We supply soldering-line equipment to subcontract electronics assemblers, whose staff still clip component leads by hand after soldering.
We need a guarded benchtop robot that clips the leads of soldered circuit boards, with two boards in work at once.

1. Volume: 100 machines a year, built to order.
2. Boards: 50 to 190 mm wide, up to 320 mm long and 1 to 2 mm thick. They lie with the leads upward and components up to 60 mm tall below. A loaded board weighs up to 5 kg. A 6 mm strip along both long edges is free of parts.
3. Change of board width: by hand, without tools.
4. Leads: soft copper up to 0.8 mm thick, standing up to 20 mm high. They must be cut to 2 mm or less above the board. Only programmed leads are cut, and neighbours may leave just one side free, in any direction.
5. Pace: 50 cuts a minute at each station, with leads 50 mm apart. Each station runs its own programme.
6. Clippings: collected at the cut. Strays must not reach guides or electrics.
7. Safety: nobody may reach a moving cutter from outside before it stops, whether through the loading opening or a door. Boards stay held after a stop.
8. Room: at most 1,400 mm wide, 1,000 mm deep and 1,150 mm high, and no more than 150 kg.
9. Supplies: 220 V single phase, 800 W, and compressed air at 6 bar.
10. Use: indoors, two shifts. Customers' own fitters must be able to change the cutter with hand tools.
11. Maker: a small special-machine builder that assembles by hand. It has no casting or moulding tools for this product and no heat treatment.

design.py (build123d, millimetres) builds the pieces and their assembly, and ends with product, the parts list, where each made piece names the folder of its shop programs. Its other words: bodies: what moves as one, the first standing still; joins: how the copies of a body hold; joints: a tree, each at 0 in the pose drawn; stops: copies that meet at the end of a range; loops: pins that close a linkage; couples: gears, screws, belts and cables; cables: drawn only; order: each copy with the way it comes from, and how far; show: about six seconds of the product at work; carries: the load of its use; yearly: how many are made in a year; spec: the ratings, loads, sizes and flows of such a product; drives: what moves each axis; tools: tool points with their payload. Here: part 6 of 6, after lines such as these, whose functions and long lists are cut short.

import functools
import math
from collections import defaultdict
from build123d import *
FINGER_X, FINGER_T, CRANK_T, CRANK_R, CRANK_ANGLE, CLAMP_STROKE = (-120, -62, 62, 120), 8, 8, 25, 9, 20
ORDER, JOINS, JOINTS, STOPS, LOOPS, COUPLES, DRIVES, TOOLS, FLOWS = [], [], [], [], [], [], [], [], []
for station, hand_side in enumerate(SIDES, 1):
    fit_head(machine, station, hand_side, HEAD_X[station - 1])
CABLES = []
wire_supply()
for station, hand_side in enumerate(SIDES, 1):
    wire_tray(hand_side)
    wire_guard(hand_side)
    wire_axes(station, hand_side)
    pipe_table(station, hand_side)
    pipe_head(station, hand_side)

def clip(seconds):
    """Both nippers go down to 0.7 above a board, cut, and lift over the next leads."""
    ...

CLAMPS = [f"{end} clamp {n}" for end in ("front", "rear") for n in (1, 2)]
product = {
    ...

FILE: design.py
    # Mains, 220 V 4 A: inlet and fuse, breaker in the rear panel, filter; then the logic supply, and through two contactors, the inrush limiter (23 A) and a station's rocker its motor supply.
    # Earth: the inlet's lead has its own stud on the tray. Two more studs bond the rear panel and the console; serrated washers bond the sides, the front member and the decks.
    # Above the deck there is only 24 V.
    # Motor rail, 24 V 14.6 A a station: a 1.5 mm2 lead to each of four 5 A drivers, which take 11.5 A at peak (X and Y 3.5, Z 3, R 1.5).
    # Each motor and its encoder: one hybrid cable from its driver, 6 mm for X, Y and Z, 5 mm for R. Those of Z and R go up the column to plugs in the bridge, and on through the X chain.
    # Logic rail, 24 V 4 A, of which 3.1 A are taken: motion cards and sensors (0.6), the drivers' encoders (0.4), fan (0.1), three relays with curtains and contactor coils (1), output boards (1).
    # Output board: five MOSFET outputs, for the clamp valve's two coils, the suction valve, the nipper valve and the Z brake; the last by the 5 mm trunk and the head's junction box.
    # The nipper valve's output has a feed of its own, from the relays' instant contacts, in a third core of the board's supply lead.
    # Motion card inputs: X and Y home sensors by their own 3 mm leads, Z and R home sensors by the trunk, the curtain relay, the console's buttons and the pendant socket.
    # Homing goes Z, X, R, Y. The card lowers a tool only between the fixture's walls, and within 35 of head 1's outer end (5 of head 2's) it keeps the nipper's tail turned from the guard.
    # Safety relay: stop button, four door switches, reset and the contactors' mirror contacts. It stops both stations as a curtain does, and after 0.1 s cuts both motor rails.
    # Curtain relays: one a curtain, with their contacts in series, as no wall parts the stations. A broken beam vents the nippers at once and gives all drivers a quick stop, at most 0.06 s from full speed;
    # after 0.1 s it takes their torque off and drops both output boards: the Z brakes close, the ejectors are vented, and the clamps stay as they are. Both cards go on at its reset.
    # Air, 6 bar: each filter-regulator feeds a manifold, and that the 3/2 valves of nipper and ejector and, through the rear panel's regulator at 2 bar, the valve of both clamps.
    "cables": CABLES,
    "order": ORDER,  # cables and hoses are laid before the decks and covers go on
    "show": [
        {"move": dict.fromkeys(CLAMPS, CLAMP_STROKE), "seconds": 0.4},
        {"move": dict.fromkeys(CLAMPS, 0), "seconds": 0.4},
        {"move": {"Y1": -110, "Y2": -60, "X1": 366, "X2": 90, "R1": 18, "R2": 60}, "seconds": 1},
        *clip(0.3),
        {"move": {"Y1": -165, "Y2": -100, "X2": 185, "R1": 78, "R2": 150}, "seconds": 0.4},
        *clip(0.15),
        {"move": {"Y1": -140, "Y2": -145, "X2": 280, "R1": 48, "R2": 240}, "seconds": 0.4},
        *clip(0.15),
        {"move": {"Z1": 0, "Z2": 0}, "seconds": 0.2},
        {"move": {"Y1": 0, "Y2": 0, "X1": 0, "X2": 0, "R1": 0, "R2": 0}, "seconds": 1.1},
    ],
    "carries": [{"on": [f"Board ledge-{2 * n - 1}", f"Board ledge-{2 * n}"], "newtons": 50} for n in (1, 2)],
    "spec": {"grams": 118000, "size": [1260, 875, 1010], "volts": 220, "watts": 800, "flows": FLOWS},
}
